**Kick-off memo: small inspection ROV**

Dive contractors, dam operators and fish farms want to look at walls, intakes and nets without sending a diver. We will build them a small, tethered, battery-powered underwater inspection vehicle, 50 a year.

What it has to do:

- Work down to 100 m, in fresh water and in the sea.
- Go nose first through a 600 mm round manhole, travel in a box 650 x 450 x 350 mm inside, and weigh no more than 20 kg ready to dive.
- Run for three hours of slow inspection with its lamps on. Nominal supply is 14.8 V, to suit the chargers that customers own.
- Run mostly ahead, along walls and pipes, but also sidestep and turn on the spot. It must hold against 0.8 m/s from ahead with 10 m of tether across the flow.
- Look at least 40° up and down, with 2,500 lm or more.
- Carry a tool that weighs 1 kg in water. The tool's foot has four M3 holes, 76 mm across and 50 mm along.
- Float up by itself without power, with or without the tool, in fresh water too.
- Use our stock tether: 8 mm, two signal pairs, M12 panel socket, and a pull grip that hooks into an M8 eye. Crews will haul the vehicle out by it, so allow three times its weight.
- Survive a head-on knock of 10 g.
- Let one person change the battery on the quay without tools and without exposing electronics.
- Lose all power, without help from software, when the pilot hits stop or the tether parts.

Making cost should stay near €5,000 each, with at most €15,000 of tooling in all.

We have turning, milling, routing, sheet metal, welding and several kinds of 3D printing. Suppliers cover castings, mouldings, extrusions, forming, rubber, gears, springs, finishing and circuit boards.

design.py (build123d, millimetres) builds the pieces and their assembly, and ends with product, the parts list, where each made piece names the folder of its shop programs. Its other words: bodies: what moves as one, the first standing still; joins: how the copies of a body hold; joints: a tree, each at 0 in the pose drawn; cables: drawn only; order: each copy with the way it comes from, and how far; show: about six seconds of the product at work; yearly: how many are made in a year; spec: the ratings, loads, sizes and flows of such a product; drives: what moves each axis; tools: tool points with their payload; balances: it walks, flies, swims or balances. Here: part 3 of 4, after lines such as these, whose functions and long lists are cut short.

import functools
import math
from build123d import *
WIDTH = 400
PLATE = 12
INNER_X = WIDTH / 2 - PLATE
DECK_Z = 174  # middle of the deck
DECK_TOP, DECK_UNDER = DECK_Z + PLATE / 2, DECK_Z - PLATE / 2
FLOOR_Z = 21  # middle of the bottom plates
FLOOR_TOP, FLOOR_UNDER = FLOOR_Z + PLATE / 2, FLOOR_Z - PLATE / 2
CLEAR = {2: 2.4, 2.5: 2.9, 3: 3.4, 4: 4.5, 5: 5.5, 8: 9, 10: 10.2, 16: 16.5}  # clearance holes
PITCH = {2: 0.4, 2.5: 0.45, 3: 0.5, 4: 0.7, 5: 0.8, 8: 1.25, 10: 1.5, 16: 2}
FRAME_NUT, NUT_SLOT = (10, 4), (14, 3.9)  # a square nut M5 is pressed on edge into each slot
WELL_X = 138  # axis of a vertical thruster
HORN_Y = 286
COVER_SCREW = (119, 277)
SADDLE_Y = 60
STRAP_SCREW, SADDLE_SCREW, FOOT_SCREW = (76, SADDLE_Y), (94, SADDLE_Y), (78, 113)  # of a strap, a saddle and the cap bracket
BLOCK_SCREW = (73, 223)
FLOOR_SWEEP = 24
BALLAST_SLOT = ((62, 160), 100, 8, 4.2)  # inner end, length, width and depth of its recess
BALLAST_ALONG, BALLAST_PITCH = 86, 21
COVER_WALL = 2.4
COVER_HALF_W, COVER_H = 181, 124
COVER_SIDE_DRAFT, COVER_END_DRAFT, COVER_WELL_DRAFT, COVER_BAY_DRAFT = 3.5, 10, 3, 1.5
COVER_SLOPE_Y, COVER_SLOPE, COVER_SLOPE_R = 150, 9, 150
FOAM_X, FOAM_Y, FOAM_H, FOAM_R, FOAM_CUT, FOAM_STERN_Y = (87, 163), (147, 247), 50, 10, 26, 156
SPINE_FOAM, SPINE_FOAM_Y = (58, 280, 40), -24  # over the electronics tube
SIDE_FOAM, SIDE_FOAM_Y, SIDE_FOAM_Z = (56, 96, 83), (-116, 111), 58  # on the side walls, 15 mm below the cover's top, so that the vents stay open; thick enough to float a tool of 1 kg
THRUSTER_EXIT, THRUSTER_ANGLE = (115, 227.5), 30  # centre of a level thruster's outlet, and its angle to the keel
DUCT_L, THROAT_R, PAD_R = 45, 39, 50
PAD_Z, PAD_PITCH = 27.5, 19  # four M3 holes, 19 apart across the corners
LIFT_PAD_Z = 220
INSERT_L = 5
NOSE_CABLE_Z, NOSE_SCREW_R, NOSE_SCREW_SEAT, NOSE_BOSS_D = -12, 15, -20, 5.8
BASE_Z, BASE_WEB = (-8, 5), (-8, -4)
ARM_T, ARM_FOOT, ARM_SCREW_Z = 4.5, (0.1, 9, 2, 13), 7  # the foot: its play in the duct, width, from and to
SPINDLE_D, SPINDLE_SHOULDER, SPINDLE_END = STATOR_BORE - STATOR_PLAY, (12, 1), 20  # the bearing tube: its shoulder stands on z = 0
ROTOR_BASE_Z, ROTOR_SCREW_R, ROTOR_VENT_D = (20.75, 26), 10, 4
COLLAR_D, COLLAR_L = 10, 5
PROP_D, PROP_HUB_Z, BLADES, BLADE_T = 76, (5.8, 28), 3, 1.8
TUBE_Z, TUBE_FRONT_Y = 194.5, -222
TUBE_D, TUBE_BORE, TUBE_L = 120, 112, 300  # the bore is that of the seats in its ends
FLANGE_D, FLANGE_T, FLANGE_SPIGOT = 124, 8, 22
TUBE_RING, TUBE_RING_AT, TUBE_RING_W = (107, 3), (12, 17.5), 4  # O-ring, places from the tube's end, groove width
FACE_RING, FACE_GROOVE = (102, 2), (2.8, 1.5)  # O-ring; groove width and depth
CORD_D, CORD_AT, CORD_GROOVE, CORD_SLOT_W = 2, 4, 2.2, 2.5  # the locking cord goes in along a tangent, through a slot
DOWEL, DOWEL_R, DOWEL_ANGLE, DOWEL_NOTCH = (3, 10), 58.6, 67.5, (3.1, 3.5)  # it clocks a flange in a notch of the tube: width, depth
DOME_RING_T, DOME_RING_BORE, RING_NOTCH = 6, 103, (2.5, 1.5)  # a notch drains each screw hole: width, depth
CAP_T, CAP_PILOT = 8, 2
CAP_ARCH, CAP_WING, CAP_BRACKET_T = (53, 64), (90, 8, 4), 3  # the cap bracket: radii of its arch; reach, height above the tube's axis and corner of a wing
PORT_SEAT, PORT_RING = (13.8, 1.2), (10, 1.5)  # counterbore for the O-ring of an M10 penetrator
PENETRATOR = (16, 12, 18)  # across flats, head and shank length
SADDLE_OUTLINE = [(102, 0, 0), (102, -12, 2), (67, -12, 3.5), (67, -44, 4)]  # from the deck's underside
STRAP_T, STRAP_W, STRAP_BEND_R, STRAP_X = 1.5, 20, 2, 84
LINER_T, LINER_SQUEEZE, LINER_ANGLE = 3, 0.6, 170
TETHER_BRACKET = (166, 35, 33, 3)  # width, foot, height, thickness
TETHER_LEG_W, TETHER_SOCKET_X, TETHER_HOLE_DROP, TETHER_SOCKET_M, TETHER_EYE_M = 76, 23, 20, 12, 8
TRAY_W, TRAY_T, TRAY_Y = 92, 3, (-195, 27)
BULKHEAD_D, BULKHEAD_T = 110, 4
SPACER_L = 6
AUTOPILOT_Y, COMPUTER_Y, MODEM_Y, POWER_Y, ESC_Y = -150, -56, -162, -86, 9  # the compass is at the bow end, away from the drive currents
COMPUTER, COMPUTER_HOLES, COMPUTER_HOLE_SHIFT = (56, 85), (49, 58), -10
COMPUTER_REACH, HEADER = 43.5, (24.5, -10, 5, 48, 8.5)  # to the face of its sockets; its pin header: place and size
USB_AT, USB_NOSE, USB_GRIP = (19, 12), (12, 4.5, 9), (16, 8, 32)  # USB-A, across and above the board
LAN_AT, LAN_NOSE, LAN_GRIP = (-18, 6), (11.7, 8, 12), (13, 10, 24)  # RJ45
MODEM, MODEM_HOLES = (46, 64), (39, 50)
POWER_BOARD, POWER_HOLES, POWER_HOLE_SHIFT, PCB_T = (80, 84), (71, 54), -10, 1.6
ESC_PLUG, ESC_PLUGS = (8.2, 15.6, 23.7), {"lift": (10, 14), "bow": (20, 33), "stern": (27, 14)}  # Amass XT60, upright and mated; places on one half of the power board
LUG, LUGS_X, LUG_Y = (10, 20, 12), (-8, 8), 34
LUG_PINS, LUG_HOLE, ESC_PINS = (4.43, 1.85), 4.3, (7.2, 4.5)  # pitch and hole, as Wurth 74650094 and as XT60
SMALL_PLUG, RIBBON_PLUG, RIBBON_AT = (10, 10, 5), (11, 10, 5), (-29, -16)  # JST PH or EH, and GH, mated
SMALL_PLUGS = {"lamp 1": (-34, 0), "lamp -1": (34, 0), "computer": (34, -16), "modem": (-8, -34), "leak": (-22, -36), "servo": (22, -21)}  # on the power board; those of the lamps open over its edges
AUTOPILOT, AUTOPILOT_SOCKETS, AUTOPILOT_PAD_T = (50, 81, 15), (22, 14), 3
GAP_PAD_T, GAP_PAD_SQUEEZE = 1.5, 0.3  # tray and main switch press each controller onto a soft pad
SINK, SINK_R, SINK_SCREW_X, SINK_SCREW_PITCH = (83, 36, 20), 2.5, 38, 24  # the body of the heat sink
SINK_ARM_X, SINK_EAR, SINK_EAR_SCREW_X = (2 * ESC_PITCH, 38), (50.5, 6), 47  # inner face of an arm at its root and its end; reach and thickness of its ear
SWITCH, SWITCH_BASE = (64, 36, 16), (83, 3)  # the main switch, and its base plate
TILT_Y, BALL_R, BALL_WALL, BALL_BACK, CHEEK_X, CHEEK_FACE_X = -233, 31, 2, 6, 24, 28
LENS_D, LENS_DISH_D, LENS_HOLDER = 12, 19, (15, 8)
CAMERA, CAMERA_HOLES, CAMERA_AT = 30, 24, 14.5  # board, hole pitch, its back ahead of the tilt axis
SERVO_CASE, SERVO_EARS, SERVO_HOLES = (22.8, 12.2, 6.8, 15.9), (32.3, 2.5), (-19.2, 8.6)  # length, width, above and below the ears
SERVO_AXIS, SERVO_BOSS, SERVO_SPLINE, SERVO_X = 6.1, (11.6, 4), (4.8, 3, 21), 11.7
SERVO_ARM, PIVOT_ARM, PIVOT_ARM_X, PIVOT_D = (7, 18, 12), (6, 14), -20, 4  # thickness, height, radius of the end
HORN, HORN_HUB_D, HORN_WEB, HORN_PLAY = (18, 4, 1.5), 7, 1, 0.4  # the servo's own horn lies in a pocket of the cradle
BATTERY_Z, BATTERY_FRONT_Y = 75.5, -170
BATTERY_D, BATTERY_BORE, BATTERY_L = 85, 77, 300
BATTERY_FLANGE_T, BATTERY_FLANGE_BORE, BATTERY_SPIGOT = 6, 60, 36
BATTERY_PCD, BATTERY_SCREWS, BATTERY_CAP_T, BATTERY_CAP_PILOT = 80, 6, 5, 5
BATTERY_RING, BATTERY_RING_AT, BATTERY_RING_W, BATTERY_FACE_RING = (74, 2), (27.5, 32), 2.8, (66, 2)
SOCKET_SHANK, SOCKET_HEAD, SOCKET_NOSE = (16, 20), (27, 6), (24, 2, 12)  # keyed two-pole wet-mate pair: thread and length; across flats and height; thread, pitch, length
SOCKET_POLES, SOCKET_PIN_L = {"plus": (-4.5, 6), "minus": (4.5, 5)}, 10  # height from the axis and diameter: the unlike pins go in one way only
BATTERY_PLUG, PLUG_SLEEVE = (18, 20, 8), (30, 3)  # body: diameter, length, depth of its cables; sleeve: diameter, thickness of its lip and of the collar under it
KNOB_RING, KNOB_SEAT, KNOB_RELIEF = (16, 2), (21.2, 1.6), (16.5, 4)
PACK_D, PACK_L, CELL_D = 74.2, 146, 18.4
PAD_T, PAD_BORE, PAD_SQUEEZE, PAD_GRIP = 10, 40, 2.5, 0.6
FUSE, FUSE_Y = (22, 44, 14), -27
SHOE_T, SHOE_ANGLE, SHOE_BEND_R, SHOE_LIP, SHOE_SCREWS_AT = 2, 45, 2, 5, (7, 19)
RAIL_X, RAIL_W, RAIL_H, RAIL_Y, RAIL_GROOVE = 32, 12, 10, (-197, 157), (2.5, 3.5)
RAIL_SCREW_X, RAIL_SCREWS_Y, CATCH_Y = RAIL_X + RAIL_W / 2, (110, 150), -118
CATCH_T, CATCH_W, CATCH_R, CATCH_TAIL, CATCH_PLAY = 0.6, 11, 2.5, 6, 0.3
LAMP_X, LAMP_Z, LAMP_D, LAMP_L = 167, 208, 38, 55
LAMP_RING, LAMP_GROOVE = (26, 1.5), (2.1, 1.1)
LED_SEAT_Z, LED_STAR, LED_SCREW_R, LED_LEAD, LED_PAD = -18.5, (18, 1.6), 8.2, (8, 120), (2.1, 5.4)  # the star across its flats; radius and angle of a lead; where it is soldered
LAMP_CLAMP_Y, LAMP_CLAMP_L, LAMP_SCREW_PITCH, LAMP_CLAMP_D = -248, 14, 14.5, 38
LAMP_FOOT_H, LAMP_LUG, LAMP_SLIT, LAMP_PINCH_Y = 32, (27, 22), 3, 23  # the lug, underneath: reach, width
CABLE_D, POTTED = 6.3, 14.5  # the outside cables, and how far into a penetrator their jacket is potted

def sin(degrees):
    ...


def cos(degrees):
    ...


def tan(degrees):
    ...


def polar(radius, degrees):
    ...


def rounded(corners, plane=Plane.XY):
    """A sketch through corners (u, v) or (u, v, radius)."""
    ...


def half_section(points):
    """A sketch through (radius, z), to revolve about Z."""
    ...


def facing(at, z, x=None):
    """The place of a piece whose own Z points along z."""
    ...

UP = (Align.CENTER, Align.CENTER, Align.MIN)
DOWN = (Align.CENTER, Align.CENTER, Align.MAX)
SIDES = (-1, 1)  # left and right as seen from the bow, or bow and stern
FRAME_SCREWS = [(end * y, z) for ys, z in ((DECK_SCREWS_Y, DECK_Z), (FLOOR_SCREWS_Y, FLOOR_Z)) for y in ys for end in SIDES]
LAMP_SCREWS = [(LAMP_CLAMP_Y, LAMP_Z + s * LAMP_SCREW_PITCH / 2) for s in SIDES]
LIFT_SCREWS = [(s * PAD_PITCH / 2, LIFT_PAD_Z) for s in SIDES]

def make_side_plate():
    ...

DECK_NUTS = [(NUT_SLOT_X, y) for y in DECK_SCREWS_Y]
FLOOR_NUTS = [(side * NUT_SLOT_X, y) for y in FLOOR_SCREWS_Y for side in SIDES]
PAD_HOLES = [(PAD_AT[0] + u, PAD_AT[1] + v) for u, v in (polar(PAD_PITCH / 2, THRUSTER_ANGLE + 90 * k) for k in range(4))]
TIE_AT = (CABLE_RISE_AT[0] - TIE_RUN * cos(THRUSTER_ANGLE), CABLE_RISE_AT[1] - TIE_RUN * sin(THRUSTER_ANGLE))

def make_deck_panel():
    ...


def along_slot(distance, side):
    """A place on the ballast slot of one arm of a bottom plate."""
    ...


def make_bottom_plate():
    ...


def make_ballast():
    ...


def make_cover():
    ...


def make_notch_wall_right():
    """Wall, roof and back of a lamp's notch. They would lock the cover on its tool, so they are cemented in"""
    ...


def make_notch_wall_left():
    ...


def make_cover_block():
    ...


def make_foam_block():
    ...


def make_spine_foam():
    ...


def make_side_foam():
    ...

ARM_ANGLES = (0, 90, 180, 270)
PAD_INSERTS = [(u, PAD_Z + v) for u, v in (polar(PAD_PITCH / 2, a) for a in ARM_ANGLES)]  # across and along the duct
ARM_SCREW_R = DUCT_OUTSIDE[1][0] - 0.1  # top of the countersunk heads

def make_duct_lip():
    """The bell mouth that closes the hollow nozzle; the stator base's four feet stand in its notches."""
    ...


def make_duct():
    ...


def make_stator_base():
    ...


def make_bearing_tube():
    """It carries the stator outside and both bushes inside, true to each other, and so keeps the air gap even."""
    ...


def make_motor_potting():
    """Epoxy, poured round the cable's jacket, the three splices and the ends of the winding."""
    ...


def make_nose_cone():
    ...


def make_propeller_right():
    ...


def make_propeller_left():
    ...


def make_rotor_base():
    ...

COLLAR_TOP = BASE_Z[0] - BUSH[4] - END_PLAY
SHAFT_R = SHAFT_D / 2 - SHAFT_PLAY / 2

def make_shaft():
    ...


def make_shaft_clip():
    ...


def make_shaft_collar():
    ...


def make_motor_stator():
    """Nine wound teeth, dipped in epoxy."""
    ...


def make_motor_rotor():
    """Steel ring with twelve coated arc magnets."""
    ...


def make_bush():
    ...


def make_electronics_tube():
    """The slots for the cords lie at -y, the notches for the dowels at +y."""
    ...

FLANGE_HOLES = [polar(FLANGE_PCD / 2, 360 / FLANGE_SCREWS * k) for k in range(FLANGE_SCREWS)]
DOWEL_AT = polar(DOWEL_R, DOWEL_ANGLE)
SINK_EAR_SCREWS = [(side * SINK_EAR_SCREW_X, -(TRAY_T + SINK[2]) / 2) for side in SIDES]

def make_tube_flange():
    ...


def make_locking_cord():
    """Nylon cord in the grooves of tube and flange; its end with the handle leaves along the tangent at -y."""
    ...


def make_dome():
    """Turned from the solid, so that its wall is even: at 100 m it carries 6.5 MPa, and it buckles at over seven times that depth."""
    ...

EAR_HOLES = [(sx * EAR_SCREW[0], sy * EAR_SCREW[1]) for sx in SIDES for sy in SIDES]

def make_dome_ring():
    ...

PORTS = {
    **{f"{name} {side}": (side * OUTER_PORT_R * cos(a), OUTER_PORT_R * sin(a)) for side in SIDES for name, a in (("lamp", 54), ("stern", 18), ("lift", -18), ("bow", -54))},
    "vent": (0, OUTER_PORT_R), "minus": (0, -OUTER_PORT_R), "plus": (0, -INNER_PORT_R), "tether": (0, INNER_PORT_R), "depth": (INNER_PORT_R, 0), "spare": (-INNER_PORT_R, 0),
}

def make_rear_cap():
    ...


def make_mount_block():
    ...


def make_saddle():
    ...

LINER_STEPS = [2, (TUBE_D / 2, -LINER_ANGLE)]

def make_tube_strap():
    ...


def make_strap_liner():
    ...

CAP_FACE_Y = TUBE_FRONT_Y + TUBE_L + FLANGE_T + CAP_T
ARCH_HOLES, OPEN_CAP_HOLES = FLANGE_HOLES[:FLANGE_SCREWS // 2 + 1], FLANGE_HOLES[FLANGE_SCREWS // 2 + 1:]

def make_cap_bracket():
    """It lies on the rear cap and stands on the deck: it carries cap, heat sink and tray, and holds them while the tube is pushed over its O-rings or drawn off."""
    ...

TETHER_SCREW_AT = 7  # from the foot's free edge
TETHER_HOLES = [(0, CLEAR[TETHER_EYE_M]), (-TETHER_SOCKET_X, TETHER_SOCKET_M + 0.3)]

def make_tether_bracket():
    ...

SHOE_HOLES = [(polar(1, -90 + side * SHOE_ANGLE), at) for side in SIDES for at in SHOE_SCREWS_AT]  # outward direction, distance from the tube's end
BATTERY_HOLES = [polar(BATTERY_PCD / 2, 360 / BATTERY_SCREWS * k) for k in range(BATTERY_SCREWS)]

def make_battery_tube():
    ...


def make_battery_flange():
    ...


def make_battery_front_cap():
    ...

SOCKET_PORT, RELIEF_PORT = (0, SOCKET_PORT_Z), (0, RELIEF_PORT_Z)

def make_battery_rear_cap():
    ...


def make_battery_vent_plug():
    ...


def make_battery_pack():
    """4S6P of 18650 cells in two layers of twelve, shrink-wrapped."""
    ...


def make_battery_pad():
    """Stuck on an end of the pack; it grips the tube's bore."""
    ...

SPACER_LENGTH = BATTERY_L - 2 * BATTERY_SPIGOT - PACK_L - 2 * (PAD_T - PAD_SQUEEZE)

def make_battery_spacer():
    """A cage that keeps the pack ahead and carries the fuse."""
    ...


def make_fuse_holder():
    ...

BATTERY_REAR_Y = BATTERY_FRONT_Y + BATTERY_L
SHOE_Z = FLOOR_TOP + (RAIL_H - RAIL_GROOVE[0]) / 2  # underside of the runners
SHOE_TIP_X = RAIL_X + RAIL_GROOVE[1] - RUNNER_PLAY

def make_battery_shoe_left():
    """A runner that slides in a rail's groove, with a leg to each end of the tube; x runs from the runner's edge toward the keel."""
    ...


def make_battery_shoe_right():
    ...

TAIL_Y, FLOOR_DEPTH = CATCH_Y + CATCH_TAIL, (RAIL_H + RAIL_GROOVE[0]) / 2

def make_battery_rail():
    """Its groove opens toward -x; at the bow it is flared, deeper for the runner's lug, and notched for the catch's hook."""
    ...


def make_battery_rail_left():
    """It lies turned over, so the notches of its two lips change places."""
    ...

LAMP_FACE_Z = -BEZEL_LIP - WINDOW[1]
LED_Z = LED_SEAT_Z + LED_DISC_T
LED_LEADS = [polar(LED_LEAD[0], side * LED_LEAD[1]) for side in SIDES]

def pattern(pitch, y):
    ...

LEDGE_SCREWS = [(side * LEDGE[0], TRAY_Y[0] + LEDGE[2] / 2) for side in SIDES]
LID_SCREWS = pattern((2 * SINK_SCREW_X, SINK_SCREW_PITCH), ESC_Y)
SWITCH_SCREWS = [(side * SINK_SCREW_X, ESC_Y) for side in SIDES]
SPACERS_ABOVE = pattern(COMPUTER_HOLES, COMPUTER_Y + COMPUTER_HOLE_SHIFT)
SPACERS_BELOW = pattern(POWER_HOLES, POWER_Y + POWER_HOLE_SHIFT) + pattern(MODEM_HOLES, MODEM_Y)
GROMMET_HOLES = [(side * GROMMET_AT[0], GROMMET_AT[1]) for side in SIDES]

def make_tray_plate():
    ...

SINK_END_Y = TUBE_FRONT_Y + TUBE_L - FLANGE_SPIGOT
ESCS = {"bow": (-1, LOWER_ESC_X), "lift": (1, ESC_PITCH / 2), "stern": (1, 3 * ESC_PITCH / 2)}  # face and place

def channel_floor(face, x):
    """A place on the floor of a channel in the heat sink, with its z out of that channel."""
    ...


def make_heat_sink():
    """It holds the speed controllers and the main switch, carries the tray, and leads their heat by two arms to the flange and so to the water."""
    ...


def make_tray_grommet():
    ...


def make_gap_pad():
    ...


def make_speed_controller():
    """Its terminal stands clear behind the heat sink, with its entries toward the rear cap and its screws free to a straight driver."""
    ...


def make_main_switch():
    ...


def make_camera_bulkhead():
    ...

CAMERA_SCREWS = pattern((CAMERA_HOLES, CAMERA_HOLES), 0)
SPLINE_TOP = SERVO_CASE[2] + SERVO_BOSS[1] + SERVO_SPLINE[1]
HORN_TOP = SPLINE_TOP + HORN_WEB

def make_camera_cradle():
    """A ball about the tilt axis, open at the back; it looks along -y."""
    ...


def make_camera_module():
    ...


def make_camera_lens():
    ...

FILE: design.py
def make_servo_case():
    length, width, above, below = SERVO_CASE
    with BuildPart() as case:
        with Locations((SERVO_AXIS - length / 2, 0, -below)):
            Box(length, width, above + below, align=UP)
        with Locations((SERVO_AXIS - length / 2, 0, 0)):
            Box(SERVO_EARS[0], width, SERVO_EARS[1], align=UP)
        with Locations(*[(at, 0) for at in SERVO_HOLES]):
            Hole(CLEAR[2] / 2)
        with Locations((0, 0, above)):
            Cylinder(SERVO_BOSS[0] / 2, SERVO_BOSS[1], align=UP)
            with Locations((-SERVO_BOSS[0] / 2 - 0.8, 0)):
                Cylinder(2.8, SERVO_BOSS[1], align=UP)
        with Locations((0, 0, above + SERVO_BOSS[1])):
            Hole(SERVO_SPLINE[0] / 2 + 0.2, 2)
    return case.part


def make_servo_output():
    d, height, teeth = SERVO_SPLINE
    with BuildPart() as output:
        with Locations((0, 0, SPLINE_TOP)):
            Cylinder(d / 2, height + 2, align=DOWN)
            with PolarLocations(d / 2, teeth):
                Box(0.1 * d, 1.3 * d / teeth, height - 0.4, align=DOWN, mode=Mode.SUBTRACT)
            Hole(2 / 2, height + 1)
    return output.part


def make_servo_horn():
    with BuildPart() as horn:
        with BuildSketch(Plane.XY.offset(HORN_TOP)):
            SlotOverall(*HORN[:2], rotation=90)
        extrude(amount=-HORN[2])
        with Locations((0, 0, HORN_TOP)):
            Cylinder(HORN_HUB_D / 2, HORN_WEB + SERVO_SPLINE[1] - 0.3, align=DOWN)
            Hole(CLEAR[2] / 2)
        Cylinder(SERVO_SPLINE[0] / 2, SPLINE_TOP, align=UP, mode=Mode.SUBTRACT)
    return horn.part


def make_pivot_screw():
    shoulder = CHEEK_FACE_X + PIVOT_ARM_X + 0.3
    with BuildPart() as screw:
        revolve(half_section([(0, -5), (3 / 2, -5), (3 / 2, 0), (PIVOT_D / 2, 0), (PIVOT_D / 2, shoulder), (3.5, shoulder), (3.5, shoulder + 2.5), (0, shoulder + 2.5)]), Axis.Z)
        extrude(key_socket(2, shoulder + 2.5), amount=-1.8, mode=Mode.SUBTRACT)
    return screw.part


def circuit_board(size, pitch, shift, parts=()):
    """A board on z = 0, with four M2.5 holes and its larger parts as (x, y, width, length, height)."""
    with BuildPart() as board:
        with BuildSketch():
            RectangleRounded(*size, 3)
            with Locations(*pattern(pitch, shift)):
                Circle(2.7 / 2, mode=Mode.SUBTRACT)
        extrude(amount=PCB_T)
        for x, y, *block in parts:
            with Locations((x, y, PCB_T)):
                Box(*block, align=UP)
    return board.part


DRIVE_PLUGS = [(side * x, y) for side in SIDES for x, y in ESC_PLUGS.values()]


def make_power_board():
    with BuildPart() as board:
        add(circuit_board(POWER_BOARD, POWER_HOLES, POWER_HOLE_SHIFT))
        with Locations(*[(x, LUG_Y) for x in LUGS_X]):
            Hole(LUG_HOLE / 2)
            with GridLocations(LUG_PINS[0], LUG_PINS[0], 3, 3):
                Hole(LUG_PINS[1] / 2)
        with Locations(*DRIVE_PLUGS):
            with GridLocations(0, ESC_PINS[0], 1, 2):
                Hole(ESC_PINS[1] / 2)
    return board.part


USB_FACE, LAN_FACE = [facing((x, COMPUTER_REACH, PCB_T + z), (0, 1, 0), (1, 0, 0)) for x, z in (USB_AT, LAN_AT)]


def make_computer():
    sockets = [(x, COMPUTER_REACH - length / 2, width, length, height) for x, width, length, height in ((LAN_AT[0], 16, 21, 13.5), (1, 14, 17, 16), (USB_AT[0], 14, 17, 16))]
    with BuildPart() as computer:
        add(circuit_board(COMPUTER, COMPUTER_HOLES, COMPUTER_HOLE_SHIFT, [*sockets, (2, -12, 15, 15, 6), HEADER, (-25, -30, 7, 9, 3.2)]))
        for face, nose in ((USB_FACE, USB_NOSE), (LAN_FACE, LAN_NOSE)):
            with Locations(face):
                Box(*nose, align=DOWN, mode=Mode.SUBTRACT)
    return computer.part


def data_plug(nose, grip):
    """Its grip stands on the socket's face, at z = 0."""
    with BuildPart() as plug:
        Box(*grip, align=UP)
        fillet(plug.edges().filter_by(Axis.Z), 2)
        Box(*nose, align=DOWN)
    return plug.part


def make_tether_modem():
    return circuit_board(MODEM, MODEM_HOLES, 0, [(0, 0, 14, 14, 2), (18, 8, 10, 10, 9), (-18, 8, 10, 10, 9), (0, -20, 12, 10, 8), (-8, 22, 10, 8, 7)])


def make_autopilot():
    with BuildPart() as autopilot:
        Box(*AUTOPILOT, align=UP)
        fillet(autopilot.edges().filter_by(Axis.Z), 6)
        with Locations((0, 0, AUTOPILOT[2])):
            with GridLocations(*AUTOPILOT_SOCKETS, 2, 4):
                Box(12, 4, 3, align=DOWN, mode=Mode.SUBTRACT)
    return autopilot.part

def make_autopilot_pad():
    with BuildPart() as pad:
        with BuildSketch():
            RectangleRounded(AUTOPILOT[0] - 16, AUTOPILOT[1] - 11, 3)
        extrude(amount=AUTOPILOT_PAD_T)
    return pad.part


def block(size, radius):
    """A small bought unit with rounded edges, standing on z = 0."""
    with BuildPart() as unit:
        Box(*size, align=UP)
        fillet(unit.edges().filter_by(Axis.Y).group_by(Axis.Z)[-1], radius)
    return unit.part


# ---- Standard parts ----

def key_socket(across, z):
    with BuildSketch(Plane.XY.offset(z)) as hexagon:
        RegularPolygon(across / 2, 6, major_radius=False)
    return hexagon.sketch


def shank(d, length, point):
    return [(0, -length), (d / 2 - point, -length), (d / 2, point - length), (d / 2, 0)]


def socket_screw(m, length):
    head, key = {2: (3.8, 1.5), 2.5: (4.5, 2), 3: (5.5, 2.5), 4: (7, 3)}[m]
    with BuildPart() as screw:
        revolve(half_section([*shank(m, length, 0.12 * m), (head / 2, 0), (head / 2, 0.9 * m), (0.45 * head, m), (0, m)]), Axis.Z)
        extrude(key_socket(key, m), amount=-0.55 * m, mode=Mode.SUBTRACT)
    return screw.part


def button_screw(m, length):
    head, height, key = 1.9 * m, 0.55 * m, {3: 2, 4: 2.5, 5: 3}[m]
    with BuildPart() as screw:
        revolve(half_section([*shank(m, length, 0.12 * m), (head / 2, 0), (head / 2, 0.15 * height), (0.45 * head, 0.42 * height), (0.34 * head, 0.78 * height), (0.22 * head, height), (0, height)]), Axis.Z)
        extrude(key_socket(key, height), amount=-0.6 * height, mode=Mode.SUBTRACT)
    return screw.part


def tapping_screw(d, length):
    head, height = 1.9 * d, 0.83 * d
    with BuildPart() as screw:
        revolve(half_section([(0, -length), (0.1 * d, -length), (d / 2, 0.8 * d - length), (d / 2, 0), (head / 2, 0), (head / 2, 0.55 * height), (0.33 * head, height), (0, height)]), Axis.Z)
        with Locations((0, 0, height)):
            with PolarLocations(0, 2, 0, 180):
                Box(d, 0.2 * d, 0.5 * height, align=DOWN, mode=Mode.SUBTRACT)
    return screw.part


def countersunk_screw(d, length):
    with BuildPart() as screw:
        revolve(half_section([(0, -length), (0.1 * d, -length), (d / 2, 0.8 * d - length), (d / 2, -d / 2), (d, 0), (0, 0)]), Axis.Z)
        extrude(key_socket(0.6 * d, 0), amount=-0.4 * d, mode=Mode.SUBTRACT)
    return screw.part


def set_screw(m, length):
    with BuildPart() as screw:
        revolve(half_section([*shank(m, length, 0.12 * m), (0, 0)]), Axis.Z)
        extrude(key_socket(m / 2, 0), amount=-1.2, mode=Mode.SUBTRACT)
    return screw.part


def nut(m, across, height, collar=0):
    with BuildPart() as part:
        revolve(half_section([(m / 2, 0), (across / 2, 0), (0.6 * across, 0.12 * m), (0.6 * across, height - 0.12 * m), (across / 2, height), (m / 2, height)]), Axis.Z)
        extrude(key_socket(across, 0), amount=height, mode=Mode.INTERSECT)
        if collar:
            revolve(half_section([(m / 2, height), (0.47 * across, height), (0.4 * across, height + collar), (m / 2, height + collar)]), Axis.Z)
    return part.part


def dowel(d, length):
    with BuildPart() as pin:
        Cylinder(d / 2, length, align=UP)
        chamfer(pin.edges().filter_by(GeomType.CIRCLE), 0.1 * d)
    return pin.part


def make_frame_nut():
    across, height = FRAME_NUT
    with BuildPart() as part:
        Box(across, across, height, align=UP)
        chamfer(part.edges().filter_by(Axis.Z), 0.3)
        Hole(5 / 2)
    return part.part


def sleeve(bore, outside, length, align=UP):
    with BuildPart() as part:
        Cylinder(outside / 2, length, align=align)
        Hole(bore / 2)
    return part.part


def o_ring(bore, cord):
    with BuildPart() as ring:
        Torus((bore + cord) / 2, cord / 2)
    return ring.part


def standoff(m, across, length, stud, depth):
    pitch = PITCH[m]
    with BuildPart() as part:
        Cylinder(0.59 * across, length, align=UP)
        chamfer(part.edges().filter_by(GeomType.CIRCLE), 0.08 * across)
        extrude(key_socket(across, 0).rotate(Axis.Z, 30), amount=length, mode=Mode.INTERSECT)
        with Locations((0, 0, length)):
            Hole(m / 2, depth)
        core = m / 2 - 0.65 * pitch
        revolve(half_section([*shank(m, stud, 0.6 * pitch)[:-1], (m / 2, -1.5 * pitch), (core, -1.5 * pitch), (core, 0), (0, 0)]), Axis.Z)
    return part.part


def port_fitting(cable=0, cap=0):
    """An M10 bulkhead fitting: a potted penetrator for a cable, or a plug with a cap of that diameter."""
    across, head, length = PENETRATOR
    with BuildPart() as fitting:
        revolve(half_section([*shank(10, length, 1), (0.6 * across, 0), (0.6 * across, head / 2), (across / 2 - 1, head / 2 + 1.5), (across / 2 - 1, head), (0, head)]), Axis.Z)
        extrude(key_socket(across, -length), amount=length + head, mode=Mode.INTERSECT)
        if cable:
            with Locations((0, 0, head), facing((0, 0, -length), (0, 0, -1))):
                Hole(cable / 2 + 0.05, POTTED)
        if cap:
            with Locations((0, 0, head)):
                Cylinder(cap / 2, 4, align=UP)
    return fitting.part


def make_battery_socket():
    (m, length), (across, head), (d, _, nose) = SOCKET_SHANK, SOCKET_HEAD, SOCKET_NOSE
    with BuildPart() as socket:
        revolve(half_section([*shank(m, length, 1), (0.6 * across, 0), (0.6 * across, head), (d / 2, head), (d / 2, head + nose - 1), (d / 2 - 1, head + nose), (0, head + nose)]), Axis.Z)
        extrude(key_socket(across, -length), amount=length + head + nose, mode=Mode.INTERSECT)
        for y, pin_d in SOCKET_POLES.values():
            with Locations((0, y, head + nose)):
                Hole(pin_d / 2, SOCKET_PIN_L + 1)
    return socket.part


def make_battery_plug():
    """It stands on the socket's nose, at z = 0."""
    (d, length, cable_depth), collar_d, collar_t = BATTERY_PLUG, SOCKET_NOSE[0] - 2.5, PLUG_SLEEVE[1]
    with BuildPart() as plug:
        revolve(half_section([(0, 0), (collar_d / 2, 0), (collar_d / 2, collar_t), (d / 2, collar_t), (d / 2, length), (0, length)]), Axis.Z)
        for y, pin_d in SOCKET_POLES.values():
            with Locations((0, y)):
                Cylinder(pin_d / 2 - 0.05, SOCKET_PIN_L, align=DOWN)
            with Locations((0, y, length)):
                Hole(CABLE_D / 2 + 0.05, cable_depth)
    return plug.part


def make_plug_sleeve():
    """It turns freely on the plug, and draws it home."""
    (d, lip), (thread_d, _, nose), bore = PLUG_SLEEVE, SOCKET_NOSE, BATTERY_PLUG[0] + 0.4
    with BuildPart() as part:
        revolve(half_section([(thread_d / 2, 2 - nose), (d / 2, 2 - nose), (d / 2, 2 * lip - 1), (d / 2 - 1, 2 * lip), (bore / 2, 2 * lip), (bore / 2, lip), (thread_d / 2, lip)]), Axis.Z)
    return part.part


def make_tether_socket():
    with BuildPart() as socket:
        revolve(half_section([*shank(TETHER_SOCKET_M, 14, 1), (10, 0), (10, 6), (7.7, 6), (7.7, 24), (0, 24)]), Axis.Z)
        with Locations((0, 0, 24)):
            with PolarLocations(3.5, 4):
                Hole(1, 10)
    return socket.part


def make_eye_bolt():
    with BuildPart() as bolt:
        revolve(half_section([*shank(TETHER_EYE_M, 13, 0.8), (10, 0), (10, 2.7), (2.2, 6), (0, 6)]), Axis.Z)
        with Locations((0, 0, 18)):
            Torus(14, 4, rotation=(90, 0, 0))
    return bolt.part


def make_cable_tie():
    """Through two holes of the deck and round the cable under it; z = 0 is the deck's top."""
    inside, drop = CABLE_D / 2 + 0.2, PLATE + CABLE_D / 2
    with BuildPart() as tie:
        for grown, mode in ((1, Mode.ADD), (0, Mode.SUBTRACT)):
            r = inside + grown
            extrude(rounded([(-r, grown), (r, grown), (r, -drop - r, r - 0.1), (-r, -drop - r, r - 0.1)], Plane.YZ), amount=1.25, both=True, mode=mode)
        Box(4.5, 4.5, 3.5, align=UP)
    return tie.part


# ---- Where every copy sits ----

X, Y, Z = Vector(1, 0, 0), Vector(0, 1, 0), Vector(0, 0, 1)
FLIP = Rot(180, 0, 0)
QUARTERS = {(-1, -1): Rot(0, 0, 180), (1, -1): Rot(180, 0, 0), (-1, 1): Rot(0, 180, 0), (1, 1): Rot(0, 0, 0)}  # a flat piece turned into each quarter
ENDS = {-1: Rot(0, 0, 180), 1: Rot(0, 0, 0)}


def level_thruster(side, end):
    flow = Vector(-side * sin(THRUSTER_ANGLE), end * cos(THRUSTER_ANGLE), 0)
    return facing(Vector(side * THRUSTER_EXIT[0], end * THRUSTER_EXIT[1], DECK_UNDER - PAD_R) - flow * DUCT_L, flow, Z)


# Role and side of each thruster; the first three have right-hand propellers, so that their torques cancel ahead, sideways and upward.
THRUSTERS = [("bow", -1), ("bow", 1), ("lift", -1), ("stern", -1), ("stern", 1), ("lift", 1)]
DUCTS = [facing((side * WELL_X, 0, LIFT_PAD_Z - PAD_Z), Z, side * X) if role == "lift" else level_thruster(side, 1 if role == "stern" else -1) for role, side in THRUSTERS]
MOTORS = [duct * Rot(0, 0, 180 if role == "lift" else 0) for duct, (role, _) in zip(DUCTS, THRUSTERS)]  # an upright one has its cable inboard
TUBE_ENDS = [facing((0, TUBE_FRONT_Y, TUBE_Z), -Y, X), facing((0, TUBE_FRONT_Y + TUBE_L, TUBE_Z), Y, -X)]
FLANGES = [TUBE_ENDS[0] * Rot(0, 0, 180 - 2 * DOWEL_ANGLE), TUBE_ENDS[1]]  # the front one is set one screw further round, which puts both dowels in line
TUBE_MOUTHS = [flange * Rot(0, 0, DOWEL_ANGLE - 90) for flange in FLANGES]
BATTERY_ENDS = [facing((0, BATTERY_FRONT_Y, BATTERY_Z), -Y, X), facing((0, BATTERY_REAR_Y, BATTERY_Z), Y, -X)]
DOME_SEAT, CAP_SEAT = (end * Pos(0, 0, FLANGE_T) for end in TUBE_ENDS)
BATTERY_SEATS = [end * Pos(0, 0, BATTERY_FLANGE_T) for end in BATTERY_ENDS]
PORT_FACES = {name: facing((x, CAP_FACE_Y, TUBE_Z + z), Y, X) for name, (x, z) in PORTS.items()}
CABLE_PORTS = [name for name in PORTS if name not in ("vent", "depth", "spare")]
SOCKET_FACE, RELIEF_FACE = [BATTERY_SEATS[1] * Pos(x, y, BATTERY_CAP_T) for x, y in (SOCKET_PORT, RELIEF_PORT)]
PLUG_FACE = SOCKET_FACE * Pos(0, 0, SOCKET_HEAD[1] + SOCKET_NOSE[2])
LAMPS = [facing((side * LAMP_X, -HORN_Y, LAMP_Z), -Y, X) for side in SIDES]
LAMP_PORT_FACES = [lamp * Pos(0, 0, -LAMP_L) * FLIP for lamp in LAMPS]
LAMP_CLAMPS = [facing((side * LAMP_X, LAMP_CLAMP_Y, LAMP_Z), -side * Y, side * X) for side in SIDES]
DRIVER_Z = LED_SEAT_Z - PCB_T
TRAY = Pos(0, 0, TUBE_Z)
SINK_TOP = TRAY * Pos(0, 0, -TRAY_T / 2)
PAD_SEATS = [SINK_TOP * channel_floor(ESCS[role][0], side * ESCS[role][1]) for role, side in THRUSTERS]
SWITCH_SEAT = SINK_TOP * Pos(0, ESC_Y, -SINK[2]) * Rot(0, 180, 0)
TILT = Pos(0, TILT_Y, TUBE_Z)
CAMERA_BACK = TILT * facing((0, -CAMERA_AT, 0), -Y, X)
SERVO = TILT * facing((SERVO_X, 0, 0), X, -Y)
BOARD_Z = TRAY_T / 2 + SPACER_L
POWER = TRAY * Pos(0, POWER_Y, -BOARD_Z) * Rot(0, 180, 0)
COMPUTER_SEAT = TRAY * Pos(0, COMPUTER_Y, BOARD_Z)
SPACERS = [TRAY * Pos(x, y, TRAY_T / 2) for x, y in SPACERS_ABOVE] + [TRAY * Pos(x, y, -TRAY_T / 2) * FLIP for x, y in SPACERS_BELOW]
PACK_FRONT_Y = BATTERY_FRONT_Y + BATTERY_SPIGOT + PAD_T - PAD_SQUEEZE
CAGE = facing((0, PACK_FRONT_Y + PACK_L + PAD_T - PAD_SQUEEZE, BATTERY_Z), Y, -X)
SHOES = [facing((side * SHOE_TIP_X, 0, SHOE_Z), Z, -side * X) for side in SIDES]
RAILS = [Pos(side * RAIL_X, 0, FLOOR_TOP + RAIL_H / 2) * QUARTERS[side, 1] for side in SIDES]
CATCHES = [facing((side * RAIL_SCREW_X, TAIL_Y, FLOOR_TOP + RAIL_H), Z, -Y) for side in SIDES]
BOTTOM_PLATES = [Pos(0, 0, FLOOR_Z) * ENDS[end] for end in SIDES]
DECK_PANELS = [Pos(0, 0, DECK_Z) * turn for turn in QUARTERS.values()]
BALLAST_STATIONS = [(-1, -BALLAST_PITCH / 2), (-1, BALLAST_PITCH / 2), (1, 0)]  # two bars in each bow slot and one in each stern slot trim it level
BALLASTS = [ENDS[end] * Pos(*along_slot(BALLAST_ALONG + shift, side), FLOOR_UNDER) * Rot(0, 0, side * FLOOR_SWEEP) * ENDS[end] for end, shift in BALLAST_STATIONS for side in SIDES]
COVER_BLOCKS = [Pos(side * COVER_SCREW[0], end * COVER_SCREW[1], DECK_TOP) * ENDS[end] for side, end in QUARTERS]
UNDER_COVER = DECK_TOP + COVER_H - COVER_WALL
FOAM_SEATS = {-1: Pos(0, 0, UNDER_COVER), 1: Pos(0, COVER_SLOPE_Y, UNDER_COVER) * Rot(-COVER_SLOPE, 0, 0) * Pos(0, FOAM_STERN_Y - COVER_SLOPE_Y - FOAM_Y[0], 0)}
FOAM_LAYERS = [(-1, 0), (1, 0), (1, 1)]  # two at the stern, which the tubes leave with less lift
SIDE_WALL_X = COVER_HALF_W - COVER_WALL / cos(COVER_SIDE_DRAFT) - SIDE_FOAM_Z * tan(COVER_SIDE_DRAFT)
STRAP_BOLTS, SADDLE_BOLTS = [[(side * x, end * y) for side, end in QUARTERS] for x, y in (STRAP_SCREW, SADDLE_SCREW)]
TETHER_BOLTS, FOOT_BOLTS = [[(side * x, y) for side in SIDES] for x, y in (BLOCK_SCREW, FOOT_SCREW)]
TETHER = facing((0, BLOCK_SCREW[1] - TETHER_SCREW_AT, DECK_UNDER - TETHER_BRACKET[3]), Z, Y)
TETHER_FACES = [TETHER * facing((TETHER_BRACKET[1], across, TETHER_BRACKET[3] - TETHER_HOLE_DROP), X, Z) for across, _ in TETHER_HOLES]
NUT_DROPS = [(STRAP_BOLTS + SADDLE_BOLTS, -SADDLE_OUTLINE[1][1]), (TETHER_BOLTS, TETHER_BRACKET[3]), (FOOT_BOLTS, 0)]  # below the deck
LOCKNUT_SEATS = [Pos(x, y, DECK_UNDER - drop) * FLIP for bolts, drop in NUT_DROPS for x, y in bolts]
SADDLE_SEATS = [Pos(x, y, DECK_TOP) for x, y in SADDLE_BOLTS]
BRACKET_SEATS = [Pos(x, y, DECK_TOP) for x, y in TETHER_BOLTS] + [Pos(x, y, DECK_TOP + CAP_BRACKET_T) for x, y in FOOT_BOLTS]
CAP_PORT_FACES = [PORT_FACES[name] for name in (*CABLE_PORTS, "vent", "depth", "spare")]


def on_sides(places, lift=0):
    return [facing((side * (WIDTH / 2 + lift), y, z), side * X, Y) for side in SIDES for y, z in places]


def in_slot(at):
    return facing((at[0] - FRAME_NUT[1] / 2, at[1], 0), X, Z)


def on_each(places, *shifts):
    return [place * shift for place in places for shift in shifts]


PLACES = {
    "Side plate": [facing((x, 0, 0), X, Y) for x in (-WIDTH / 2, INNER_X)],
    "Bottom plate": BOTTOM_PLATES,
    "Deck panel": DECK_PANELS,
    "Frame screw": on_sides(FRAME_SCREWS),
    "Frame nut": on_each(BOTTOM_PLATES, *map(in_slot, FLOOR_NUTS)) + on_each(DECK_PANELS, *map(in_slot, DECK_NUTS)),
    "Ballast": BALLASTS,
    "Ballast screw": on_each(BALLASTS, Pos(0, 0, PLATE - BALLAST_SLOT[3])),
    "Saddle": [facing((0, end * SADDLE_Y, DECK_UNDER), -Y, X) for end in SIDES],
    "Tube strap": [Pos(-STRAP_X, end * SADDLE_Y, DECK_TOP) for end in SIDES],
    "Strap liner": [Pos(0, end * SADDLE_Y, TUBE_Z) * Rot(0, -LINER_ANGLE / 2, 0) * Pos(-LINER_STEPS[0], 0, TUBE_D / 2) for end in SIDES],
    "Strap screw": [Pos(x, y, DECK_TOP + STRAP_T) for x, y in STRAP_BOLTS],
    "Saddle screw": on_each(SADDLE_SEATS, Pos(0, 0, 0.8)),
    "Washer M4": LOCKNUT_SEATS + SADDLE_SEATS + BRACKET_SEATS,
    "Lock nut M4": on_each(LOCKNUT_SEATS, Pos(0, 0, 0.8)),
    "Mount block": [facing((0, -BLOCK_SCREW[1], TUBE_Z), -side * Y, side * X) for side in SIDES],
    "Block screw": [Pos(side * BLOCK_SCREW[0], -BLOCK_SCREW[1], DECK_UNDER) * FLIP for side in SIDES],
    "Tether bracket": [TETHER],
    "Bracket screw": on_each(BRACKET_SEATS, Pos(0, 0, 0.8)),
    "Tether eye": TETHER_FACES[:1],
    "Eye nut": [TETHER_FACES[0] * Pos(0, 0, -TETHER_BRACKET[3]) * FLIP],
    "Tether socket": TETHER_FACES[1:],
    "Socket nut": [TETHER_FACES[1] * Pos(0, 0, -TETHER_BRACKET[3]) * FLIP],
    "Cable tie": [Pos(side * TIE_AT[0], end * TIE_AT[1], DECK_TOP) * Rot(0, 0, side * end * THRUSTER_ANGLE) for side, end in QUARTERS],
    "Cover": [Pos(0, 0, DECK_TOP)],
    "Notch wall left": [Pos(0, 0, DECK_TOP)],
    "Notch wall right": [Pos(0, 0, DECK_TOP)],
    "Cover block": COVER_BLOCKS,
    "Cover insert": on_each(COVER_BLOCKS, FLIP),
    "Cover screw": on_each(COVER_BLOCKS, Pos(0, 0, -PLATE) * FLIP),
    "Foam block": [FOAM_SEATS[end] * Pos(0, 0, -FOAM_H / 2 - layer * FOAM_H) * QUARTERS[side, end] for end, layer in FOAM_LAYERS for side in SIDES],
    "Spine foam": [Pos(0, SPINE_FOAM_Y, UNDER_COVER)],
    "Side foam": [facing((side * SIDE_WALL_X, y, DECK_TOP + SIDE_FOAM_Z), (side * cos(COVER_SIDE_DRAFT), 0, sin(COVER_SIDE_DRAFT)), Y) for y in SIDE_FOAM_Y for side in SIDES],

    "Duct": DUCTS,
    "Duct lip": DUCTS,
    "Pad insert": on_each(DUCTS, *[facing((PAD_R, u, z), X, Y) for u, z in PAD_INSERTS]),
    "Arm screw": on_each(DUCTS, *[facing((*polar(ARM_SCREW_R, a), ARM_SCREW_Z), (*polar(1, a), 0), Z) for a in ARM_ANGLES]),
    "Stator base": MOTORS,
    "Bearing tube": MOTORS,
    "Motor stator": MOTORS,
    "Motor potting": MOTORS,
    "Sleeve bearing": on_each(MOTORS, Pos(0, 0, SPINDLE_END), Pos(0, 0, BASE_Z[0]) * FLIP),
    "Motor rotor": MOTORS,
    "Rotor base": MOTORS,
    "Shaft": MOTORS,
    "Shaft clip": on_each(MOTORS, Pos(0, 0, ROTOR_BASE_Z[1])),
    "Propeller right": MOTORS[:3],
    "Propeller left": MOTORS[3:],
    "Propeller screw": on_each(MOTORS, *[Pos(s * ROTOR_SCREW_R, 0, PROP_HUB_Z[1]) for s in SIDES]),
    "Shaft collar": on_each(MOTORS, Pos(0, 0, COLLAR_TOP) * Rot(0, 0, 180)),
    "Collar screw": on_each(MOTORS, facing((-SHAFT_R - 3, 0, COLLAR_TOP - COLLAR_L / 2), -X, Z)),
    "Nose cone": MOTORS,
    "Nose screw": on_each(MOTORS, *[Pos(0, s * NOSE_SCREW_R, NOSE_SCREW_SEAT) * FLIP for s in SIDES]),
    "Thruster screw": [Pos(side * x, end * y, DECK_TOP) for side, end in QUARTERS for x, y in PAD_HOLES],
    "Lift washer": on_sides(LIFT_SCREWS),
    "Lift screw": on_sides(LIFT_SCREWS, 0.5),

    "Electronics tube": [TUBE_MOUTHS[0] * Pos(0, 0, -TUBE_L / 2)],
    "Tube flange": FLANGES,
    "Flange dowel": on_each(FLANGES, Pos(*DOWEL_AT, FLANGE_T - DOWEL[1] - 0.2)),
    "Tube O-ring": on_each(TUBE_ENDS, *[Pos(0, 0, -at) for at in TUBE_RING_AT]),
    "Face O-ring": on_each(TUBE_ENDS, Pos(0, 0, FLANGE_T - FACE_GROOVE[1] / 2)),
    "Locking cord": on_each(TUBE_MOUTHS, Pos(0, 0, -CORD_AT)),
    "Dome": [DOME_SEAT],
    "Dome ring": [DOME_SEAT],
    "Dome screw": [DOME_SEAT * Pos(x, y, DOME_RING_T) for x, y in FLANGE_HOLES],
    "Ear screw": [DOME_SEAT * Pos(x, y, DOME_RING_T) for x, y in EAR_HOLES],
    "Rear cap": [facing(CAP_SEAT.position, Y, -X)],
    "Cap screw": [CAP_SEAT * Pos(x, y, CAP_T) for x, y in OPEN_CAP_HOLES],
    "Cap bracket": [CAP_SEAT * Pos(0, 0, CAP_T)],
    "Arch screw": [CAP_SEAT * Pos(x, y, CAP_T + CAP_BRACKET_T) for x, y in ARCH_HOLES],
    "Penetrator": [PORT_FACES[name] for name in CABLE_PORTS] + LAMP_PORT_FACES,
    "Vent plug": [PORT_FACES["vent"]],
    "Depth sensor": [PORT_FACES["depth"]],
    "Blank plug": [PORT_FACES["spare"]],
    "Port O-ring": on_each(CAP_PORT_FACES + [RELIEF_FACE] + LAMP_PORT_FACES, Pos(0, 0, -PORT_SEAT[1] / 2)),
    "Port nut": on_each(CAP_PORT_FACES, Pos(0, 0, -CAP_T - CAP_PILOT) * FLIP) + [RELIEF_FACE * Pos(0, 0, -BATTERY_CAP_T - BATTERY_CAP_PILOT) * FLIP],

    "Heat sink": [SINK_TOP],
    "Sink screw": [facing((x, SINK_END_Y - SINK_EAR[1], TUBE_Z + z), -Y, X) for x, z in SINK_EAR_SCREWS],
    "Gap pad": PAD_SEATS,
    "Speed controller": on_each(PAD_SEATS, Pos(0, 0, GAP_PAD_T - GAP_PAD_SQUEEZE)),
    "Main switch": [SWITCH_SEAT],
    "Switch screw": [SWITCH_SEAT * Pos(x, 0, SWITCH_BASE[1]) for x, _ in SWITCH_SCREWS],
    "Tray plate": [SINK_TOP],
    "Tray grommet": [TRAY * Pos(x, y) for x, y in GROMMET_HOLES],
    "Lid screw": [TRAY * Pos(x, y, TRAY_T / 2) for x, y in LID_SCREWS],
    "Tray screw": [TRAY * Pos(x, y, TRAY_T / 2) for x, y in LEDGE_SCREWS],
    "Board spacer": SPACERS,
    "Board screw": on_each(SPACERS, Pos(0, 0, SPACER_L + PCB_T)),
    "Computer": [COMPUTER_SEAT],
    "USB plug": [COMPUTER_SEAT * USB_FACE],
    "Ethernet plug": [COMPUTER_SEAT * LAN_FACE],
    "Tether modem": [TRAY * Pos(0, MODEM_Y, -BOARD_Z) * Rot(0, 180, 0)],
    "Power board": [POWER],
    "Drive plug": [POWER * Pos(x, y, PCB_T) for x, y in DRIVE_PLUGS],
    "Battery terminal": [POWER * Pos(x, LUG_Y, PCB_T) for x in LUGS_X],
    "Signal plug": [POWER * Pos(x, y, PCB_T) for name, (x, y) in SMALL_PLUGS.items() if name != "servo"],
    "Servo plug": [POWER * Pos(*SMALL_PLUGS["servo"], PCB_T)],
    "Ribbon plug": [POWER * Pos(*RIBBON_AT, PCB_T)],
    "Autopilot pad": [TRAY * Pos(0, AUTOPILOT_Y, TRAY_T / 2)],
    "Autopilot": [TRAY * Pos(0, AUTOPILOT_Y, TRAY_T / 2 + AUTOPILOT_PAD_T)],
    "Leak probe": [TRAY * facing((0, TRAY_Y[0], 3 - BULKHEAD_D / 2), Y, X)],
    "Camera bulkhead": [TRAY * Pos(0, TRAY_Y[0], 0)],
    "Pivot insert": [TILT * facing((PIVOT_ARM_X, 0, 0), -X, Y)],
    "Pivot screw": [TILT * facing((PIVOT_ARM_X, 0, 0), -X, Y)],
    "Servo case": [SERVO],
    "Servo output": [SERVO],
    "Servo horn": [SERVO],
    "Servo screw": [SERVO * Pos(at, 0, SERVO_EARS[1]) for at in SERVO_HOLES],
    "Camera cradle": [TILT],
    "Horn screw": [TILT * facing((CHEEK_FACE_X, 0, 0), X, Y)],
    "Camera module": [CAMERA_BACK],
    "Camera lens": [CAMERA_BACK * Pos(0, 0, LENS_HOLDER[1])],
    "Camera screw": [CAMERA_BACK * Pos(x, y) * FLIP for x, y in CAMERA_SCREWS],

    "Battery tube": [BATTERY_ENDS[0] * Pos(0, 0, -BATTERY_L / 2)],
    "Battery flange": BATTERY_ENDS,
    "Battery O-ring": on_each(BATTERY_ENDS, *[Pos(0, 0, -at) for at in BATTERY_RING_AT]),
    "Battery face O-ring": on_each(BATTERY_SEATS, Pos(0, 0, -FACE_GROOVE[1] / 2)),
    "Battery front cap": BATTERY_SEATS[:1],
    "Battery rear cap": BATTERY_SEATS[1:],
    "Battery cap screw": on_each(BATTERY_SEATS, *[Pos(x, y, BATTERY_CAP_T) for x, y in BATTERY_HOLES]),
    "Battery socket": [SOCKET_FACE],
    "Battery socket nut": [SOCKET_FACE * Pos(0, 0, -BATTERY_CAP_T - BATTERY_CAP_PILOT) * FLIP],
    "Battery plug": [PLUG_FACE],
    "Plug sleeve": [PLUG_FACE],
    "Relief valve": [RELIEF_FACE],
    "Battery vent plug": [BATTERY_SEATS[0] * Pos(0, 0, BATTERY_CAP_T)],
    "Plug O-ring": on_each([BATTERY_SEATS[0] * Pos(0, 0, BATTERY_CAP_T), SOCKET_FACE], Pos(0, 0, -KNOB_SEAT[1] / 2)),
    "Battery pack": [facing((0, PACK_FRONT_Y + PACK_L / 2, BATTERY_Z), Y, X)],
    "Battery pad": [facing((0, y - PAD_SQUEEZE / 2, BATTERY_Z), Y, X) for y in (BATTERY_FRONT_Y + BATTERY_SPIGOT, PACK_FRONT_Y + PACK_L)],
    "Battery spacer": [CAGE],
    "Fuse holder": [CAGE * facing((0, FUSE_Y, SPACER_LENGTH / 2), Y, X)],
    "Battery shoe left": SHOES[:1],
    "Battery shoe right": SHOES[1:],
    "Shoe screw": on_each(BATTERY_ENDS, *[facing((x * (BATTERY_D / 2 + SHOE_T), y * (BATTERY_D / 2 + SHOE_T), -at), (x, y, 0), Z) for (x, y), at in SHOE_HOLES]),
    "Battery rail left": RAILS[:1],
    "Battery rail": RAILS[1:],
    "Rail screw": [Pos(side * RAIL_SCREW_X, end * y, FLOOR_UNDER) * FLIP for side, end in QUARTERS for y in RAIL_SCREWS_Y],
    "Battery catch left": CATCHES[:1],
    "Battery catch right": CATCHES[1:],
    "Catch screw": [Pos(side * RAIL_SCREW_X, CATCH_Y, FLOOR_TOP + RAIL_H + CATCH_T) for side in SIDES],

    "Lamp body": LAMPS,
    "Lamp bezel": LAMPS,
    "Lamp window": on_each(LAMPS, Pos(0, 0, LAMP_FACE_Z)),
    "Lamp O-ring": on_each(LAMPS, Pos(0, 0, LAMP_FACE_Z - LAMP_GROOVE[1] / 2)),
    "LED disc": on_each(LAMPS, Pos(0, 0, LED_SEAT_Z)),

    "LED retainer": on_each(LAMPS, Pos(0, 0, LED_Z)),
    "Lead bush": on_each(LAMPS, *[Pos(x, y, LED_SEAT_Z) for x, y in LED_LEADS]),
    "LED star": on_each(LAMPS, Pos(0, 0, LED_Z)),
    "LED chip": on_each(LAMPS, Pos(0, 0, LED_Z + LED_STAR[1])),
    "LED screw": on_each(LAMPS, *[Pos(s * LED_SCREW_R, 0, LED_Z + LED_STAR[1]) for s in SIDES]),
    "LED driver": on_each(LAMPS, Pos(0, 0, DRIVER_Z)),
    "Lamp plug": on_each(LAMPS, Pos(0, 0, DRIVER_Z) * FLIP),
    "Lamp clamp": LAMP_CLAMPS,
    "Pinch screw": on_each(LAMP_CLAMPS, facing((-LAMP_LUG[1] / 2, -LAMP_PINCH_Y, 0), -X, Y)),
    "Lamp screw": on_sides(LAMP_SCREWS),
}


def copies(piece, name):
    return [place * piece for place in PLACES[name]]


if __name__ == "__main__":
    assembly = Compound(children=[
        *copies(make_side_plate(), "Side plate"),  # Side plate
        *copies(make_bottom_plate(), "Bottom plate"),  # Bottom plate
        *copies(make_deck_panel(), "Deck panel"),  # Deck panel
        *copies(button_screw(5, 30), "Frame screw"),  # Frame screw
        *copies(make_frame_nut(), "Frame nut"),  # Frame nut
        *copies(make_ballast(), "Ballast"),  # Ballast
        *copies(socket_screw(4, 16), "Ballast screw"),  # Ballast screw
        *copies(make_saddle(), "Saddle"),  # Saddle
        *copies(socket_screw(4, 35), "Saddle screw"),  # Saddle screw
        *copies(make_tube_strap(), "Tube strap"),  # Tube strap
        *copies(make_strap_liner(), "Strap liner"),  # Strap liner
        *copies(socket_screw(4, 35), "Strap screw"),  # Strap screw
        *copies(sleeve(4.3, 9, 0.8), "Washer M4"),  # Washer M4
        *copies(nut(4, 7, 3.2, 1.8), "Lock nut M4"),  # Lock nut M4
        *copies(make_mount_block(), "Mount block"),  # Mount block
        *copies(socket_screw(4, 20), "Block screw"),  # Block screw
        *copies(make_tether_bracket(), "Tether bracket"),  # Tether bracket
        *copies(socket_screw(4, 25), "Bracket screw"),  # Bracket screw
        *copies(make_eye_bolt(), "Tether eye"),  # Tether eye
        *copies(nut(8, 13, 6.8, 2.4), "Eye nut"),  # Eye nut
        *copies(make_tether_socket(), "Tether socket"),  # Tether socket
        *copies(nut(12, 18, 6), "Socket nut"),  # Socket nut
        *copies(make_cable_tie(), "Cable tie"),  # Cable tie
        *copies(make_cover(), "Cover"),  # Cover
        *copies(make_notch_wall_left(), "Notch wall left"),  # Notch wall left
        *copies(make_notch_wall_right(), "Notch wall right"),  # Notch wall right
        *copies(make_cover_block(), "Cover block"),  # Cover block
        *copies(sleeve(3, 4, INSERT_L, DOWN), "Cover insert"),  # Cover insert
        *copies(socket_screw(3, 16), "Cover screw"),  # Cover screw
        *copies(make_foam_block(), "Foam block"),  # Foam block
        *copies(make_spine_foam(), "Spine foam"),  # Spine foam
        *copies(make_side_foam(), "Side foam"),  # Side foam
        *copies(make_duct(), "Duct"),  # Duct
        *copies(make_duct_lip(), "Duct lip"),  # Duct lip
        *copies(sleeve(3, 4, INSERT_L, DOWN), "Pad insert"),  # Pad insert
        *copies(countersunk_screw(2.5, 10), "Arm screw"),  # Arm screw
        *copies(make_stator_base(), "Stator base"),  # Stator base
        *copies(make_bearing_tube(), "Bearing tube"),  # Bearing tube
        *copies(make_motor_stator(), "Motor stator"),  # Motor stator
        *copies(make_motor_potting(), "Motor potting"),  # Motor potting
        *copies(make_bush(), "Sleeve bearing"),  # Sleeve bearing
        *copies(make_motor_rotor(), "Motor rotor"),  # Motor rotor
        *copies(make_rotor_base(), "Rotor base"),  # Rotor base
        *copies(make_shaft(), "Shaft"),  # Shaft
        *copies(make_shaft_clip(), "Shaft clip"),  # Shaft clip
        *copies(make_propeller_right(), "Propeller right"),  # Propeller right
        *copies(make_propeller_left(), "Propeller left"),  # Propeller left
        *copies(button_screw(3, 6), "Propeller screw"),  # Propeller screw
        *copies(make_shaft_collar(), "Shaft collar"),  # Shaft collar
        *copies(set_screw(2.5, 3), "Collar screw"),  # Collar screw
        *copies(make_nose_cone(), "Nose cone"),  # Nose cone
        *copies(tapping_screw(2.9, 19), "Nose screw"),  # Nose screw
        *copies(button_screw(3, 16), "Thruster screw"),  # Thruster screw
        *copies(sleeve(3.2, 7, 0.5), "Lift washer"),  # Lift washer
        *copies(button_screw(3, 18), "Lift screw"),  # Lift screw
        *copies(make_electronics_tube(), "Electronics tube"),  # Electronics tube
        *copies(make_tube_flange(), "Tube flange"),  # Tube flange
        *copies(dowel(*DOWEL), "Flange dowel"),  # Flange dowel
        *copies(o_ring(*TUBE_RING), "Tube O-ring"),  # Tube O-ring
        *copies(o_ring(*FACE_RING), "Face O-ring"),  # Face O-ring
        *copies(make_locking_cord(), "Locking cord"),  # Locking cord
        *copies(make_dome(), "Dome"),  # Dome
        *copies(make_dome_ring(), "Dome ring"),  # Dome ring
        *copies(socket_screw(3, 12), "Dome screw"),  # Dome screw
        *copies(socket_screw(2.5, 12), "Ear screw"),  # Ear screw
        *copies(make_rear_cap(), "Rear cap"),  # Rear cap
        *copies(socket_screw(3, 14), "Cap screw"),  # Cap screw
        *copies(make_cap_bracket(), "Cap bracket"),  # Cap bracket
        *copies(socket_screw(3, 18), "Arch screw"),  # Arch screw
        *copies(port_fitting(cable=CABLE_D), "Penetrator"),  # Penetrator
        *copies(port_fitting(cap=15), "Vent plug"),  # Vent plug
        *copies(port_fitting(cap=6), "Depth sensor"),  # Depth sensor
        *copies(port_fitting(), "Blank plug"),  # Blank plug
        *copies(o_ring(*PORT_RING), "Port O-ring"),  # Port O-ring
        *copies(nut(10, 16, 5), "Port nut"),  # Port nut
        *copies(make_heat_sink(), "Heat sink"),  # Heat sink
        *copies(socket_screw(3, 12), "Sink screw"),  # Sink screw
        *copies(make_gap_pad(), "Gap pad"),  # Gap pad
        *copies(make_main_switch(), "Main switch"),  # Main switch
        *copies(button_screw(3, 8), "Switch screw"),  # Switch screw
        *copies(make_tray_plate(), "Tray plate"),  # Tray plate
        *copies(make_tray_grommet(), "Tray grommet"),  # Tray grommet
        *copies(button_screw(3, 8), "Lid screw"),  # Lid screw
        *copies(tapping_screw(2.9, 9.5), "Tray screw"),  # Tray screw
        *copies(standoff(2.5, 5, SPACER_L, 4, 5), "Board spacer"),  # Board spacer
        *copies(socket_screw(2.5, 5), "Board screw"),  # Board screw
        *copies(make_computer(), "Computer"),  # Computer
        *copies(data_plug(USB_NOSE, USB_GRIP), "USB plug"),  # USB plug
        *copies(data_plug(LAN_NOSE, LAN_GRIP), "Ethernet plug"),  # Ethernet plug
        *copies(make_tether_modem(), "Tether modem"),  # Tether modem
        *copies(make_power_board(), "Power board"),  # Power board
        *copies(block(ESC_PLUG, 1.5), "Drive plug"),  # Drive plug
        *copies(block(LUG, 3), "Battery terminal"),  # Battery terminal
        *copies(block(SMALL_PLUG, 0.5), "Signal plug"),  # Signal plug
        *copies(block(SMALL_PLUG, 0.5), "Servo plug"),  # Servo plug
        *copies(block(RIBBON_PLUG, 0.5), "Ribbon plug"),  # Ribbon plug
        *copies(make_speed_controller(), "Speed controller"),  # Speed controller
        *copies(make_autopilot_pad(), "Autopilot pad"),  # Autopilot pad
        *copies(make_autopilot(), "Autopilot"),  # Autopilot
        *copies(block((10, 5, 8), 1), "Leak probe"),  # Leak probe
        *copies(make_camera_bulkhead(), "Camera bulkhead"),  # Camera bulkhead
        *copies(sleeve(3, 4, INSERT_L, DOWN), "Pivot insert"),  # Pivot insert
        *copies(make_pivot_screw(), "Pivot screw"),  # Pivot screw
        *copies(make_servo_case(), "Servo case"),  # Servo case
        *copies(make_servo_output(), "Servo output"),  # Servo output
        *copies(make_servo_horn(), "Servo horn"),  # Servo horn
        *copies(tapping_screw(2.2, 9.5), "Servo screw"),  # Servo screw
        *copies(make_camera_cradle(), "Camera cradle"),  # Camera cradle
        *copies(socket_screw(2, 6), "Horn screw"),  # Horn screw
        *copies(make_camera_module(), "Camera module"),  # Camera module
        *copies(make_camera_lens(), "Camera lens"),  # Camera lens
        *copies(tapping_screw(2.2, 6.5), "Camera screw"),  # Camera screw
        *copies(make_battery_tube(), "Battery tube"),  # Battery tube
        *copies(make_battery_flange(), "Battery flange"),  # Battery flange
        *copies(o_ring(*BATTERY_RING), "Battery O-ring"),  # Battery O-ring
        *copies(o_ring(*BATTERY_FACE_RING), "Battery face O-ring"),  # Battery face O-ring
        *copies(make_battery_front_cap(), "Battery front cap"),  # Battery front cap
        *copies(make_battery_rear_cap(), "Battery rear cap"),  # Battery rear cap
        *copies(socket_screw(2.5, 10), "Battery cap screw"),  # Battery cap screw
        *copies(make_battery_socket(), "Battery socket"),  # Battery socket
        *copies(nut(16, 24, 8), "Battery socket nut"),  # Battery socket nut
        *copies(make_battery_plug(), "Battery plug"),  # Battery plug
        *copies(make_plug_sleeve(), "Plug sleeve"),  # Plug sleeve
        *copies(port_fitting(cap=12), "Relief valve"),  # Relief valve
        *copies(make_battery_vent_plug(), "Battery vent plug"),  # Battery vent plug
        *copies(o_ring(*KNOB_RING), "Plug O-ring"),  # Plug O-ring
        *copies(make_battery_pack(), "Battery pack"),  # Battery pack
        *copies(make_battery_pad(), "Battery pad"),  # Battery pad
        *copies(make_battery_spacer(), "Battery spacer"),  # Battery spacer
        *copies(make_fuse_holder(), "Fuse holder"),  # Fuse holder
        *copies(make_battery_shoe_left(), "Battery shoe left"),  # Battery shoe left
        *copies(make_battery_shoe_right(), "Battery shoe right"),  # Battery shoe right
        *copies(button_screw(3, 10), "Shoe screw"),  # Shoe screw
        *copies(make_battery_rail_left(), "Battery rail left"),  # Battery rail left
        *copies(make_battery_rail(), "Battery rail"),  # Battery rail
        *copies(button_screw(3, 20), "Rail screw"),  # Rail screw
